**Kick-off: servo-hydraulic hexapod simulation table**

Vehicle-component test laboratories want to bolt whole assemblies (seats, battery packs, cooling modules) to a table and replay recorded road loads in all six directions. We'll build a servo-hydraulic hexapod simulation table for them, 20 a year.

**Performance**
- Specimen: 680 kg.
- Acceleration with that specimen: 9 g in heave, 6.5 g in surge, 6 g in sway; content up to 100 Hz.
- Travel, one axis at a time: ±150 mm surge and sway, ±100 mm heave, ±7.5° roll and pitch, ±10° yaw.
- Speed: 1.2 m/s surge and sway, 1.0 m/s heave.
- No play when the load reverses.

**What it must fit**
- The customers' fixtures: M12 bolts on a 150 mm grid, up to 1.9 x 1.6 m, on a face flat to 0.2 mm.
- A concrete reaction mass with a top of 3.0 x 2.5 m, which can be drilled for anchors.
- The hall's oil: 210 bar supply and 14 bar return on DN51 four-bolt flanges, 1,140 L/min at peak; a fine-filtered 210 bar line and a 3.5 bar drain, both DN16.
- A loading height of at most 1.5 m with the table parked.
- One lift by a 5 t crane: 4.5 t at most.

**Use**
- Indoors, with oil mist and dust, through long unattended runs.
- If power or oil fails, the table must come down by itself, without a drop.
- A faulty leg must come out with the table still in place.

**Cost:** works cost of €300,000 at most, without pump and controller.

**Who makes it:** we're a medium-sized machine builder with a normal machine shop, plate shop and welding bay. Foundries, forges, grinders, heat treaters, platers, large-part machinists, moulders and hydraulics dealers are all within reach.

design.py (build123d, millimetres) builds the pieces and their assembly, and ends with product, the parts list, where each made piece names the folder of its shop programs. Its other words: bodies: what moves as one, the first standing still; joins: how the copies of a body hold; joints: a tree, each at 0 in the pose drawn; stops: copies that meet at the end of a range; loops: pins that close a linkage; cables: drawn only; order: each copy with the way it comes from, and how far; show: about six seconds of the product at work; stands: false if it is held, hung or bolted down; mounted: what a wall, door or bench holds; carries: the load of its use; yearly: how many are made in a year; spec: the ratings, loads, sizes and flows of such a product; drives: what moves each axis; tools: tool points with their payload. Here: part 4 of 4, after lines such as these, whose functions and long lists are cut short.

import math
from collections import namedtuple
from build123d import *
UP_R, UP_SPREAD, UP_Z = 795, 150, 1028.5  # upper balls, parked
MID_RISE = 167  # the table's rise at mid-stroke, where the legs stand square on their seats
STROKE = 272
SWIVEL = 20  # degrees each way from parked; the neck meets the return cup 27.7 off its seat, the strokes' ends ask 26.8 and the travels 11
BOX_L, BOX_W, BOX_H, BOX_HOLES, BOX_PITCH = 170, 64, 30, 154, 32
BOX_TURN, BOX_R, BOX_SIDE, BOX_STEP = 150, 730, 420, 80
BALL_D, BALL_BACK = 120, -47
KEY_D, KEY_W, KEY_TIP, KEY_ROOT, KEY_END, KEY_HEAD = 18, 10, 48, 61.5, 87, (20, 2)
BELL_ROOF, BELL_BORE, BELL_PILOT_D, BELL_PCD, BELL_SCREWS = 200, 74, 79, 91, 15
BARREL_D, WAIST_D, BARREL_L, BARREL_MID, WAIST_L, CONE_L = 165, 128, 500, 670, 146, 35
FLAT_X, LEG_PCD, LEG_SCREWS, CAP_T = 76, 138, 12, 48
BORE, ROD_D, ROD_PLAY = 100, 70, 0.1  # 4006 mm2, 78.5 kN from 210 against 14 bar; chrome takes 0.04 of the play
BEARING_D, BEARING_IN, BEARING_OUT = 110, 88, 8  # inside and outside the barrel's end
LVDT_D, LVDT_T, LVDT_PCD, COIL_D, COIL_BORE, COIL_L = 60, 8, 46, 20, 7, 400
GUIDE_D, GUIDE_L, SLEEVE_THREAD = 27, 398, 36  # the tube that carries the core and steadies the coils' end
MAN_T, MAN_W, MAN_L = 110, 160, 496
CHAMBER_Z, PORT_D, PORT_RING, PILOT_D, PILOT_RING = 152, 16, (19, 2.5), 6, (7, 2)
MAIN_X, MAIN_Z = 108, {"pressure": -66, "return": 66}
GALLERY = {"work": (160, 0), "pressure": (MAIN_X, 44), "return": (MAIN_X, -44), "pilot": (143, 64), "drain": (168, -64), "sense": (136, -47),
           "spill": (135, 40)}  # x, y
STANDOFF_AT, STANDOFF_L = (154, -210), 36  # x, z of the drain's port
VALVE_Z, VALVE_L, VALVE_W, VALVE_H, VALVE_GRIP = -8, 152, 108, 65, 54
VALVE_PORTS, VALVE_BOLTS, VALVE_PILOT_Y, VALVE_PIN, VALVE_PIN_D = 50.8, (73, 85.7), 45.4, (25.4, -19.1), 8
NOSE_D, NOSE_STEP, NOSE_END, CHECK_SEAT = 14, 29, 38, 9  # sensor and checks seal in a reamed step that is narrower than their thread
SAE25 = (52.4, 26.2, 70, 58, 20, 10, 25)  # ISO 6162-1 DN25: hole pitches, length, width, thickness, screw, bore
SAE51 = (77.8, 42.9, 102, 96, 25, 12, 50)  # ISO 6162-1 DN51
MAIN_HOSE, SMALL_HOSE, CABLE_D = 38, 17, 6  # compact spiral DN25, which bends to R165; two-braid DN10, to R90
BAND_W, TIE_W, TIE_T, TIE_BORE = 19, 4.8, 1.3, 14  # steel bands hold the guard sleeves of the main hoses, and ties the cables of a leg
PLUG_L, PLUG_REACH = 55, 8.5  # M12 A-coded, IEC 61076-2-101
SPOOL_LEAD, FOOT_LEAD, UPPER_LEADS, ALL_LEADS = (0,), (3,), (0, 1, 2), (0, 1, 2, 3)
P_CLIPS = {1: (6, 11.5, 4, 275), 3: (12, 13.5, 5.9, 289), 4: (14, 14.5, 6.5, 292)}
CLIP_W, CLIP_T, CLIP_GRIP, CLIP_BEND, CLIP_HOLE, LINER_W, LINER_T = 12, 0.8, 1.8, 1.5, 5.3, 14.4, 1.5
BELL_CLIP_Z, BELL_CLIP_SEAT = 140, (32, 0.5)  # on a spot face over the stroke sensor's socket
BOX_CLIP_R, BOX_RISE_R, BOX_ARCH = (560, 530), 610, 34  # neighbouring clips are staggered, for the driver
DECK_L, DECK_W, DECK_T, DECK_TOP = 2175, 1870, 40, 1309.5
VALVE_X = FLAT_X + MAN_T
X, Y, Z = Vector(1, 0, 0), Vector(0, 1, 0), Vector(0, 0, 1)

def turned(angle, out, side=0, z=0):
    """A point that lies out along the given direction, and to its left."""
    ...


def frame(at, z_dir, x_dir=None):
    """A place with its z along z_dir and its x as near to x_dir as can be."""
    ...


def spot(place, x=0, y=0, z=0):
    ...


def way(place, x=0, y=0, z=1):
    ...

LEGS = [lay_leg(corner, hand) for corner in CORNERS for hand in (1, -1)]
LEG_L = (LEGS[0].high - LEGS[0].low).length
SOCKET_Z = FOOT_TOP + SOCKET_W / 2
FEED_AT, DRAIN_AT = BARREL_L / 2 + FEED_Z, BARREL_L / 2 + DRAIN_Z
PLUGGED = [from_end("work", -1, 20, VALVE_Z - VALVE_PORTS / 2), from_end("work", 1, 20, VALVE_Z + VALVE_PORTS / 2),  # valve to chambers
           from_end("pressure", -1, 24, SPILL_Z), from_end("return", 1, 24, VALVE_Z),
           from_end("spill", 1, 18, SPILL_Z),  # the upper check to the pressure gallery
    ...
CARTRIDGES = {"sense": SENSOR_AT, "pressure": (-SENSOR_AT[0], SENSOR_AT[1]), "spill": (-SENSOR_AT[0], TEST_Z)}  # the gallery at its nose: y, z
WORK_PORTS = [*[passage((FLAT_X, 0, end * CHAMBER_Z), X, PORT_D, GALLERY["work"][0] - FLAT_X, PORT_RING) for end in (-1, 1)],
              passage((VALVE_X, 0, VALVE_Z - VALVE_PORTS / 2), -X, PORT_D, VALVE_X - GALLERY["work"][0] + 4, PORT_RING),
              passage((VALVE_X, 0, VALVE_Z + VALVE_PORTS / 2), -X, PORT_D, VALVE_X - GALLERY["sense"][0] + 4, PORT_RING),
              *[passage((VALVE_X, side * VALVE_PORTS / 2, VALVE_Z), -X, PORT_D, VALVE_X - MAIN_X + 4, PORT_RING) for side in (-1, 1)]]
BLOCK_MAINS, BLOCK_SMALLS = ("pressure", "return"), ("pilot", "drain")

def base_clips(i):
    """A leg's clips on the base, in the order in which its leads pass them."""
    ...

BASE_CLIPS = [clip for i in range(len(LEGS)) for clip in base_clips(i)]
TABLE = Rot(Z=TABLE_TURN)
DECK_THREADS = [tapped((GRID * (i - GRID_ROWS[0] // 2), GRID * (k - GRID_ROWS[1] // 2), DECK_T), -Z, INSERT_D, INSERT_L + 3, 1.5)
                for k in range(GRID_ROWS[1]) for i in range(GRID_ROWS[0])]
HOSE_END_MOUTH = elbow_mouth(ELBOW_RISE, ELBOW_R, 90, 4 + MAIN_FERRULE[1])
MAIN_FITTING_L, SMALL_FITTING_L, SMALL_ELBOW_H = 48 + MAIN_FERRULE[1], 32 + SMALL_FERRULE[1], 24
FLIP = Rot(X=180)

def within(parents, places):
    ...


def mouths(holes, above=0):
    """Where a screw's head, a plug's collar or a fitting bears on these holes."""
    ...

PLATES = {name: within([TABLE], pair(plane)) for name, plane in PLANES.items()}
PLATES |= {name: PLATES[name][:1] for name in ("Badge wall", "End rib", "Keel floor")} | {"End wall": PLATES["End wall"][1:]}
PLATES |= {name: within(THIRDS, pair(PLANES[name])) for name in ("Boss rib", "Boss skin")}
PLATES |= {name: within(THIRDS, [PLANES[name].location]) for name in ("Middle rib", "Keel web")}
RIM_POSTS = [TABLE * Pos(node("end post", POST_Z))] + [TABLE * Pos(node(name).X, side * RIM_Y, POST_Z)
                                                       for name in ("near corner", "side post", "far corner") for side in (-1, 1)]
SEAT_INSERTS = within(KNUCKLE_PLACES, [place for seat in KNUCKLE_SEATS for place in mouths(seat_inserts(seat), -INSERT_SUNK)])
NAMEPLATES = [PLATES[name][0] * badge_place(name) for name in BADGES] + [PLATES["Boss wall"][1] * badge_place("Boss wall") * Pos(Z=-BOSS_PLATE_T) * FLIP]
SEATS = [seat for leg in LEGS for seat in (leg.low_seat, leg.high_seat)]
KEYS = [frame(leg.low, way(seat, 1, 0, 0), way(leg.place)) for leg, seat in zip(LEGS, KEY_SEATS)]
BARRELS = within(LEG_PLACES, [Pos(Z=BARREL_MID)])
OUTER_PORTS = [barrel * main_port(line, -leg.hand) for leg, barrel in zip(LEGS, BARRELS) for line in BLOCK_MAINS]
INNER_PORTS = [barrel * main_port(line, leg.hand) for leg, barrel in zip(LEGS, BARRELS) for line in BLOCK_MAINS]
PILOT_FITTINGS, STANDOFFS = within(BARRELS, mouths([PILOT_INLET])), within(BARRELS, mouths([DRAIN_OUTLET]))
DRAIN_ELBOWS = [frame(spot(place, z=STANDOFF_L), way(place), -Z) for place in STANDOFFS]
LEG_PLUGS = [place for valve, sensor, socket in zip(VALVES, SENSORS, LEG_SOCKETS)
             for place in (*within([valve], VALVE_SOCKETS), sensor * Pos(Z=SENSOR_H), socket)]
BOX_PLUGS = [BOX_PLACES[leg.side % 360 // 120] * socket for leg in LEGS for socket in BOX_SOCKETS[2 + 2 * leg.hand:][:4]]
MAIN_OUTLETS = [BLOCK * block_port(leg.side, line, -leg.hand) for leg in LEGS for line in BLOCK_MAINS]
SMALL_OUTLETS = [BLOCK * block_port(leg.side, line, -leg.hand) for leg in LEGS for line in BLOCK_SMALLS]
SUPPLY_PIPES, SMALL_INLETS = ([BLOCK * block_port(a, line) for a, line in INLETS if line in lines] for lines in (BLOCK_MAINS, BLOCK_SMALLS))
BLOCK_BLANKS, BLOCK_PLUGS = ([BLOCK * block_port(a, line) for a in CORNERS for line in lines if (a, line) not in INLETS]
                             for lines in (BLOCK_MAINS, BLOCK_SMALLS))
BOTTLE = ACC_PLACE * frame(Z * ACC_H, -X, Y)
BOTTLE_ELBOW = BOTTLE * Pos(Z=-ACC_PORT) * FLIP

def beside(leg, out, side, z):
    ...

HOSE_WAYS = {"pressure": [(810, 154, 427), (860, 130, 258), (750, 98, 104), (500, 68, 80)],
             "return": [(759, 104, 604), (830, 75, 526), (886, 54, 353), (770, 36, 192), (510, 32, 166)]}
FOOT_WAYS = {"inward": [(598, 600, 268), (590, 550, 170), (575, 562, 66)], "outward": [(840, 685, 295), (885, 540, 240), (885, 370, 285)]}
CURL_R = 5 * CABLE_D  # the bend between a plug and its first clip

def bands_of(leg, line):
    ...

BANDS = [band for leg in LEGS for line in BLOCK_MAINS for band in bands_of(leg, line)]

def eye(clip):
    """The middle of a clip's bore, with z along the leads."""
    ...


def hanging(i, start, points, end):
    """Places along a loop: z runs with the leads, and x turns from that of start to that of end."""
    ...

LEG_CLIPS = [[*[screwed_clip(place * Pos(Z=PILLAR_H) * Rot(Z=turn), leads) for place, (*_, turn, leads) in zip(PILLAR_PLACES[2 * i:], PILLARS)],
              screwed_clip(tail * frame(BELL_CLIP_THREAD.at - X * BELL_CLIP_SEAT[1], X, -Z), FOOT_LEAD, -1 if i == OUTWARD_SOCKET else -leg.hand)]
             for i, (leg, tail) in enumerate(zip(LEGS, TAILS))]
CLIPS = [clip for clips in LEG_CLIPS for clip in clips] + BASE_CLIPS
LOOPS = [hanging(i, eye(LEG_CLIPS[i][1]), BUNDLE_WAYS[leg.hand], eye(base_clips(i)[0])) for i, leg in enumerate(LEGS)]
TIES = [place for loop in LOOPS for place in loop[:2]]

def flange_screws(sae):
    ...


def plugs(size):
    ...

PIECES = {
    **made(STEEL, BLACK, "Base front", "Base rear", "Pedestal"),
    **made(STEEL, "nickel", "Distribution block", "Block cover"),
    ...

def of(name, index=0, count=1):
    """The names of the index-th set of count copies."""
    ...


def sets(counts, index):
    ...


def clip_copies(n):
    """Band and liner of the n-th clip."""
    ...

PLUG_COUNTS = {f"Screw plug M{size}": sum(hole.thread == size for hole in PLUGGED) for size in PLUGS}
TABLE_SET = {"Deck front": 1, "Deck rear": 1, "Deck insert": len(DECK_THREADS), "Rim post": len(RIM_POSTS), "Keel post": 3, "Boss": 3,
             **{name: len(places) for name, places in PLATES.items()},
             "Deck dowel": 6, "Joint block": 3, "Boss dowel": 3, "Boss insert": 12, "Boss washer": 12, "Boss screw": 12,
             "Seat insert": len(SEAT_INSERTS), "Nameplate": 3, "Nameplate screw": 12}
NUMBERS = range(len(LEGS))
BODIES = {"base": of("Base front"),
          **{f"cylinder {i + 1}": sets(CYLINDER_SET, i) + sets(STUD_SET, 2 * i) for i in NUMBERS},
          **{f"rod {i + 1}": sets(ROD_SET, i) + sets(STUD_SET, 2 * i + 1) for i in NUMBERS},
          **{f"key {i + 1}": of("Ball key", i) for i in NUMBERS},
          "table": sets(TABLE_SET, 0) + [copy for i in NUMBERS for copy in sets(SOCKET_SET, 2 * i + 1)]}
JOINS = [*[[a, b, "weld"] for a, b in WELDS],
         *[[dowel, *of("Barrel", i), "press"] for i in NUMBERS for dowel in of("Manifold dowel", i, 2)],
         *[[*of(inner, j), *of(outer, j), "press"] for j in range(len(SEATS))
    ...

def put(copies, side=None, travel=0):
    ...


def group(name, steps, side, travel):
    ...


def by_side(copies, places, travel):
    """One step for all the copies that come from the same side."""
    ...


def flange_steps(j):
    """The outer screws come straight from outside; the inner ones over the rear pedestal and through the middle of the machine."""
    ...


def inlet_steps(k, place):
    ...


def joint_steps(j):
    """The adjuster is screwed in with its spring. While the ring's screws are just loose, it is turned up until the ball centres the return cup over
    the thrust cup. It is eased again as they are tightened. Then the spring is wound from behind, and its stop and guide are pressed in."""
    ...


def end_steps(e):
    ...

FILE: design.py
def clip_steps(numbers):
    """These clips, which all face one way, are closed round their leads and screwed down."""
    side = way(CLIPS[numbers[0]].place)
    return [put([copy for n in numbers for copy in clip_copies(n)], side, 25),
            *[put([copy for n in numbers for copy in of(name, n)], side, 30) for name in ("Clip washer", "Clip screw")]]


def leg_steps(i):
    up, out, barrel = way(LEGS[i].place), way(LEGS[i].place, 1, 0, 0), BARRELS[i]
    rings, pilot_rings = of("Port O-ring", i, 6), of("Pilot O-ring", i, 6)
    foot = [put(of("Foot plate", i)), put(of("Stroke sensor", i), up, 30), put(of("Sensor screw", i, 3), up, COIL_L + 20),
            put(of("Breather", i), -up, 20)]
    manifold = [put(of("Leg manifold", i)),
                *by_side(sets(PLUG_COUNTS, i), within([barrel], mouths(sorted(PLUGGED, key=lambda hole: hole.thread))), 30),
                put(of("Relief check", i, 2), out, 60), put(rings[:2] + pilot_rings[:4], -out, 20)]
    ports = [place for both in zip(OUTER_PORTS[2 * i:][:2], INNER_PORTS[2 * i:][:2]) for place in both]
    steps = [put(of("Barrel", i)), put(of("Piston rod", i), up, 830), *end_steps(2 * i), *end_steps(2 * i + 1),
             put(of("Cap screw", i, LEG_SCREWS), up, 90),
             put(of("Sensor core", i), -up, GUIDE_L + 20), put(of("Tail housing", i), -up, 280),
             put(of("Tail screw", i, LEG_SCREWS), -up, 340), put(of("Tail bell", i), -up, 130), put(of("Bell screw", i, BELL_SCREWS), -up, 150),
             *group(f"foot {i + 1}", foot, -up, COIL_L + 20), put(of("Foot screw", i, LEG_SCREWS), -up, 60),
             put(of("Manifold dowel", i, 2), out, 30), *group(f"manifold {i + 1}", manifold, out, 40), put(of("Manifold screw", i, 8), out, 140),
             put(rings[2:] + pilot_rings[4:], out, 20), put(of("Pressure sensor", i), out, 60), put(of("Servo valve", i), out, 80),
             put(of("Valve screw", i, 4), out, 170),
             put(of("Blank flange", i, 2), way(ports[0]), 30), put(of("Hose elbow", i, 2), way(ports[1]), 30),
             *by_side(of("Port screw", i, 16), within(ports, flange_screws(SAE25)), 120), put(of("Small fitting", i), -up, 40),
             *[put(of(name, i), way(STANDOFFS[i]), 30) for name in ("Drain standoff", "Banjo fitting")],
             *joint_steps(2 * i), *joint_steps(2 * i + 1), *by_side(of("Cable plug", i, 4), LEG_PLUGS[4 * i:], 20),
             put(of("Clip pillar", i, 2), out, 170), *clip_steps([3 * i, 3 * i + 1]), *clip_steps([3 * i + 2])]
    return [*group(f"leg {i + 1}", steps, way(SEATS[2 * i]), 20), *flange_steps(2 * i)]


def table_steps():
    """Welded upside down, the bosses on their dowels; then cut on the portal mill, painted and fitted out."""
    return [put(of("Deck front")), put(of("Deck rear"), way(TABLE, 0, 1, 0), 50), put(of("Deck dowel", 0, 6), -Z, 30),
            put(sets({"Rim post": len(RIM_POSTS), "Keel post": 3, "Boss": 3}, 0), -Z, 50),
            *[put(of(name, 0, len(places)), -Z, 350) for name, places in PLATES.items()],
            put(of("Deck insert", 0, len(DECK_THREADS)), Z, 40),
            *[put(of(name, 0, TABLE_SET[name]), -Z, 270) for name in ("Boss insert", "Boss dowel", "Joint block", "Boss washer", "Boss screw")],
            *by_side(of("Seat insert", 0, len(SEAT_INSERTS)), SEAT_INSERTS, 30),
            *by_side(of("Nameplate", 0, 3), NAMEPLATES, 30), *by_side(of("Nameplate screw", 0, 12), within(NAMEPLATES, [Pos()] * 4), 30)]


def base_steps():
    block = [put(of("Distribution block")), *by_side(of("Block plug", 0, 3), BLOCK_PLUGS, 30),
             put(of("Port O-ring", len(LEGS) * len(WORK_PORTS)), Z, 20), put(of("Block cover"), Z, 20), put(of("Cover screw", 0, 4), Z, 70),
             put(of("Screw plug M8", len(plugs(8))), Z, 30),
             *by_side(of("Inlet fitting", 0, 2) + of("Small fitting", 6), SMALL_INLETS, 30),
             *by_side(of("Main fitting", 0, 12), MAIN_OUTLETS, 30), *by_side(of("Banjo fitting", 0, 18)[6:], SMALL_OUTLETS, 120),
             *by_side(of("Supply pipe", 0, 2), SUPPLY_PIPES, 80), *[step for k, place in enumerate(SUPPLY_PIPES) for step in inlet_steps(k, place)],
             *by_side(of("Large blank flange", 0, 4), BLOCK_BLANKS, 30),
             *by_side(of("Inlet screw", 0, 24)[8:], within(BLOCK_BLANKS, flange_screws(SAE51)), 60)]
    bottle = [put(["Accumulator-1", "Accumulator shield-1"]), put(of("Accumulator clamp", 0), way(BOTTLE), 200),
              put(of("Accumulator clamp", 1), -way(BOTTLE), 200),
              put(of("Banjo fitting", 18), -way(BOTTLE), 30)]
    return [put(of("Base front")), put(of("Base rear"), Y, 50), put(of("Pedestal dowel", 0, 6), Z, 30), put(of("Pedestal", 0, 3), Z, 50),
            put(of("Jacking hole screw", 0, 6), Z, 260),
            *group("distribution", block, Z, 250), put(of("Block screw", 0, 3), Z, 320), *group("accumulator", bottle, Z, 320),
            put(of("Console screw", 0, 4), Z, 320),
            put(of("Connector box", 0, 3), Z, 320), put(of("Box screw", 0, 6), Z, 320)]


# The legs are propped until the table is on. It is then hoisted until the rods are out, which gives the upper flange screws 400 of room
# over the manifolds for tightening; and the twelve ball centres are measured for the controller.
# With the table on stands 20 higher, any one leg comes out by its twenty flange screws, once its leads are unplugged and its three clips opened.
ORDER = [*base_steps(), *[step for i in NUMBERS for step in leg_steps(i)], *clip_steps(range(len(CLIPS) - len(BASE_CLIPS), len(CLIPS))),
         *group("table", table_steps(), Z, 300),
         *[step for i in NUMBERS for step in flange_steps(2 * i + 1)], put(of("Cable plug", 1, len(BOX_PLUGS)), Z, 20),
         {"put": sets({"Hose band": len(BANDS), "Cable tie": len(TIES)}, 0), "in_place": "tied"}]


# ================================================================ hoses and cables
PILOT_WAYS = {1: [(650, 505, 240), (465, 445, 190), (260, 265, 255)],
              -1: [(770, 530, 275), (640, 470, 160), (490, 375, 130), (315, 250, 225)]}  # by the leg's hand
DRAIN_WAYS = {1: [(890, 480, 300), (700, 460, 165), (490, 375, 130), (310, 255, 225)],
              -1: [(690, 320, 260), (600, 250, 160), (435, 250, 160), (275, 230, 215)]}
RAISED_LEGS = (1, 3)  # their pilot hoses pass over the connector boxes and past the accumulator
RAISED_WAY = [(785, 570, 295), (630, 620, 220), (450, 570, 215), (280, 340, 280)]
ACC_HOSE_WAY = [(435, -330, 160), (400, -250, 235), (320, -187, 285)]
# The boxes stand beside one leg: its bundle turns round to them, and its stroke sensor's lead crosses over the other legs' bundles
BOX_LEG, BOX_LEG_TURN, BOX_LEG_CROSSING = 1, (500, 272, 49), [(445, 530, 65), (480, 375, 65)]


def run(d, finish, body, start, between, end, bands=()):
    """It leaves the place start along its z, and enters the place end against its z. Only its ends are fast: the points between hang or lie loose,
    and the first of them are carried with the leg"""
    points = [[body if k < max(1, len(bands)) else "base", point] for k, point in enumerate(between)]
    for point, band in zip(points, bands):
        point.append(way(band))
    return {"d": d, "finish": finish, "through": [[body, start.position, way(start)], *points, ["base", end.position, -way(end)]]}


def banjo_mouth(place):
    return place * frame((SMALL_FITTING_L, 0, SMALL_ELBOW_H), X)


def hoses(i):
    ends = [(MAIN_HOSE, "#3a3a42 rubber", INNER_PORTS[n] * HOSE_END_MOUTH, MAIN_OUTLETS[n] * Pos(Z=MAIN_FITTING_L)) for n in (2 * i, 2 * i + 1)]
    ends += [(SMALL_HOSE, "black rubber", start, banjo_mouth(outlet))
             for start, outlet in zip((PILOT_FITTINGS[i] * Pos(Z=SMALL_FITTING_L), banjo_mouth(DRAIN_ELBOWS[i])), SMALL_OUTLETS[2 * i:])]
    ways = [*HOSE_WAYS.values(), RAISED_WAY if i in RAISED_LEGS else PILOT_WAYS[LEGS[i].hand], DRAIN_WAYS[LEGS[i].hand]]
    return [run(d, finish, f"cylinder {i + 1}", start, [beside(LEGS[i], *p) for p in points], end, bands=bands)
            for points, (d, finish, start, end), bands in zip(ways, ends, [*[bands_of(LEGS[i], line) for line in BLOCK_MAINS], (), ()])]


LEAD_ANGLES = {3: (90, 210, 330), 4: (90, 180, 0, 270)}  # round a bundle's axis; the stroke sensor's lead joins on top


def strand(place, leads, k, bore=0):
    """Where one lead lies in a bundle: against its neighbours, or against a tie of this bore."""
    if len(leads) == 1:
        return place
    return place * Pos(turned(LEAD_ANGLES[len(leads)][k], max(CABLE_D / math.sin(math.pi / len(leads)), bore - CABLE_D) / 2))


def clipped(clips, k):
    return [strand(eye(clip), clip.leads, k) * Pos(Z=edge * LINER_W / 2) for clip in clips if k in clip.leads for edge in (-1, 1)]


def curl(start, clip):
    """Three quarters of a turn, which rise from the plug's end to the clip."""
    out, back, rise = way(start), -way(eye(clip)), -way(clip.place, 1, 0, 0) * (BELL_CLIP_Z + P_CLIPS[1][1] - SOCKET_Z)
    return [frame(start.position + (out + back) * CURL_R + rise * 0.2, back * CURL_R + rise * 0.2),
            frame(start.position + (back * 2 - out * 0.4) * CURL_R + rise * 0.7, -out * CURL_R + rise * 0.3)]


def lead(i, k):
    """From a leg's plug through its clips on the leg, down a slack loop, from clip to clip over the base, and in an arch into its plug on a box."""
    top, clips = Pos(Z=PLUG_L - PLUG_REACH), [clip for clip in base_clips(i) if k in clip.leads]
    start, end = LEG_PLUGS[4 * i + k] * top, BOX_PLUGS[4 * i + k] * top * FLIP
    carried, lying, bundled = clipped(LEG_CLIPS[i], k), [], clips[0].leads != FOOT_LEAD
    if k in SPOOL_LEAD:
        carried.insert(0, frame(start.position + (way(start) + way(carried[0])) * CURL_R, way(carried[0])))
    if k in FOOT_LEAD:
        loop = hanging(i, carried[-1], FOOT_WAYS["outward" if bundled else "inward"], LOOPS[i][1] if bundled else eye(clips[0]))
        held = len(loop) if bundled else 1
        carried, lying = [*curl(start, LEG_CLIPS[i][-1]), *carried, *loop[:held]], loop[held:]
    if bundled:
        carried += [strand(tie, leads, k, TIE_BORE) * Pos(Z=edge * TIE_W / 2)
                    for tie, leads in zip(LOOPS[i], (UPPER_LEADS, clips[0].leads)) if k in leads for edge in (-1, 1)]
        lying += [strand(place, clips[0].leads, k) for place in LOOPS[i][2:]]
    lying += clipped(clips[:-1], k)
    if i == BOX_LEG:
        turn = frame(beside(LEGS[i], *BOX_LEG_TURN), turned(BOX_TURN, 0, 1), turned(BOX_TURN, 1))
        lying += hanging(i, lying[-1], BOX_LEG_CROSSING, eye(clips[-1])) if k in FOOT_LEAD else [strand(turn, UPPER_LEADS, k)]
    row, radius = end.position.rotate(Axis.Z, -BOX_TURN).Y, BOX_ARCH + k * BOX_PITCH / 2
    rising = frame(turned(BOX_TURN, BOX_RISE_R, row, end.position.Z), Z, turned(BOX_TURN, 0, -1))
    arch = frame(end.position + turned(BOX_TURN, -radius, 0, radius), turned(BOX_TURN, 1))
    lying += [*clipped(clips[-1:], k), strand(rising, ALL_LEADS, k), arch, end]
    return {"d": CABLE_D, "finish": "#d9d6c8 plastic",
            "through": [[body, place.position, way(place)] for body, places in ((f"cylinder {i + 1}", [start, *carried]), ("base", lying))
                        for place in places]}


CABLES = [*[hose for i in NUMBERS for hose in hoses(i)],
          run(SMALL_HOSE, "black rubber", "base", banjo_mouth(BOTTLE_ELBOW), ACC_HOSE_WAY, SMALL_INLETS[-1] * Pos(Z=SMALL_FITTING_L)),
          *[lead(i, k) for i in NUMBERS for k in range(4)]]


# ================================================================ a test run: rise, heave, then roll, pitch, yaw, surge and sway
def table_to(seconds, x=0, y=0, z=0, roll=0, pitch=0, yaw=0):
    """The six strokes that bring the table to this pose, measured from mid-stroke."""
    centre = TABLE * Pos(Z=UP_Z)
    move = centre * Pos(x, y, MID_RISE + z) * Rot(roll, pitch, yaw) * centre.inverse()
    return {"move": {f"leg {i + 1}": round((spot(move, *leg.high) - leg.low).length - LEG_L, 1) + 0 for i, leg in enumerate(LEGS)},
            "seconds": seconds}


SHOW = [table_to(0.9, z=122), table_to(0.5, z=-60), table_to(0.5, roll=9), table_to(0.5, roll=-9), table_to(0.5, pitch=8.5),
        table_to(0.5, pitch=-8.5),
        table_to(0.5, yaw=12), table_to(0.5, yaw=-12), table_to(0.5, x=177), table_to(0.5, y=174), table_to(0.5, x=-216), table_to(0.5, y=-174),
        table_to(0.7, z=-MID_RISE)]

# In one leg: bar, from, to, clear bore. Supply to the valve, valve to each chamber, valve to return, pilot to a bearing, its drain,
# and each check to the supply.
OILWAYS = [(210, (MAIN_X, MAN_W / 2 - 5, MAIN_Z["pressure"]), (VALVE_X - 5, VALVE_PORTS / 2, VALVE_Z), 14),
           *[(210, (VALVE_X - 5, 0, VALVE_Z + end * VALVE_PORTS / 2), (BORE / 2 + 3, 0, end * CHAMBER_Z), 14) for end in (-1, 1)],
           (14, (VALVE_X - 5, -VALVE_PORTS / 2, VALVE_Z), (MAIN_X, MAN_W / 2 - 5, MAIN_Z["return"]), 14),
           (210, (*GALLERY["pilot"], 20 - MAN_L / 2), (BEARING_D / 2 + 3, 0, FEED_AT), 4),
           (3.5, (BEARING_D / 2 + 3, 0, DRAIN_AT), (STANDOFF_AT[0], 15 - MAN_W / 2, STANDOFF_AT[1]), 4),
           *[(210, (VALVE_X - NOSE_END - 2, *CARTRIDGES[line]), (MAIN_X, MAN_W / 2 - 5, MAIN_Z["pressure"]), 11) for line in ("pressure", "spill")]]

product = {
    "name": "Hydraulic hexapod simulation table",
    "yearly": 20,
    "pieces": PIECES,
    "bodies": BODIES,
    "joins": JOINS,
    # The key in its lower ball keeps each cylinder from turning about its own axis
    "joints": [*[{"name": f"foot {i + 1}", "type": "ball", "on": "base", "moves": f"cylinder {i + 1}", "at": leg.low, "axis": way(leg.place),
                  "range": [-SWIVEL, SWIVEL]}
                 for i, leg in enumerate(LEGS)],
               *[{"name": f"leg {i + 1}", "type": "slide", "on": f"cylinder {i + 1}", "moves": f"rod {i + 1}", "at": spot(leg.place, z=BARREL_MID),
                  "axis": way(leg.place), "range": [0, STROKE]}
                 for i, leg in enumerate(LEGS)],
               *[{"name": f"key {i + 1}", "type": "hinge", "on": "base", "moves": f"key {i + 1}", "at": spot(key, z=KEY_END - KEY_D / 2),
                  "axis": way(key)}
                 for i, key in enumerate(KEYS)],
               {"name": "head 1", "type": "ball", "on": "rod 1", "moves": "table", "at": LEGS[0].high, "axis": way(LEGS[0].place),
                "range": [-SWIVEL, SWIVEL]}],
    "loops": [*[{"between": [f"rod {i + 1}", "table"], "type": "ball", "at": LEGS[i].high, "axis": way(LEGS[i].place)} for i in NUMBERS[1:]],
              *[{"between": [f"key {i + 1}", f"cylinder {i + 1}"], "at": spot(key, y=BALL_D / 2), "axis": way(key, 0, 1, 0)}
                for i, key in enumerate(KEYS)]],
    "stops": [{"joint": f"leg {i + 1}", "at": end * STROKE, "between": of("Piston rod", i) + of("Hydrostatic bearing", 2 * i + end)} for i in NUMBERS
              for end in (0, 1)],
    # At 1.4 m/s (336 L/min) 24 kN are left. With 680 kg on the deck, 9 g in heave ask 37 kN of a leg, 6.5 g in surge 73 and 6 g in sway 76.
    "drives": [{"joint": f"leg {i + 1}", "by": of("Barrel", i) + of("Piston rod", i), "rated": 54000, "peak": 78000, "speed": 1400, "brake": False}
               for i in NUMBERS],
    "tools": [{"on": "Deck front-1", "at": [0, 0, DECK_TOP], "payload_kg": 680}],
    "carries": [{"on": ["Deck front-1", "Deck rear-1"], "newtons": 66700},  # 680 kg: its weight and 9 g
                {"on": ["Deck front-1", "Deck rear-1"], "newtons": 43400, "way": way(TABLE, 1, 0, 0)}],  # and 6.5 g
    "stands": False,  # parked it stands; at work nine anchors hold it on a reaction mass
    "mounted": ["Base front-1", "Base rear-1"],
    # Supply, all from the service manifold and the control cabinet, which stand off the machine:
    #   pressure 210 bar, 1140 L/min peak: supply pipe 1, distribution block, DN25 hose, leg manifold, valve P, chambers A and B
    #     The main accumulators, for pressure and return, stand on the service manifold. All on this line bears the 300 bar of a sudden stop.
    #     If a spool shuts at speed, the trapped chamber spills through its check into the supply, at 280 bar at most. With the supply off
    #     the checks stay shut, for the loaded table's weight makes only 10 bar.
    #   return 14 bar: valve T, leg manifold, DN25 hose, block, supply pipe 2
    #   pilot 210 bar, 55 L/min, filtered to 3 um, on first and off last: inlet fitting 1 (DN16), block and accumulator, DN10 hose, valve X and the twelve bearing jets of each leg
    #   drain 3.5 bar at most: valve Y and both seal galleries, DN10 hose, block, inlet fitting 2 (DN16); 2 bar at the seals with 5 m of hose
    # Each leg has four shielded cables (5 x 0.34 mm2, 4 A) to a connector box, whose trunk socket takes the cabinet's cable:
    #   1 spool LVDT: 5 V 3.5 kHz, 20 mA, three-stage valve card      2 torque motor: +-10 V, +-40 mA, from a valve driver of +-100 mA
    #   3 pressure sensor: 10 V, 30 mA, bridge input                  4 stroke LVDT: 5 V 3.5 kHz, 20 mA, position input
    # The stop button on the cabinet, or the gate of the fence round the machine, drops the service manifold's valves. The accumulator then
    # empties through the bearing jets, and the table sinks onto its cushions. There are no brakes; relief valve and cooler are at the pump.
    "cables": CABLES,
    "order": ORDER,
    "show": SHOW,
    "spec": {"grams": 3300000,
             "flows": [{"of": "oil", "bar": bar, "in": spot(BARRELS[0], *start), "out": spot(BARRELS[0], *end), "bore": bore}
                       for bar, start, end, bore in OILWAYS],
             "loads": [{"in": "Barrel-1", "bar": 280}, {"joint": "leg 1", "newtons": 112000}]},  # with a check open
}
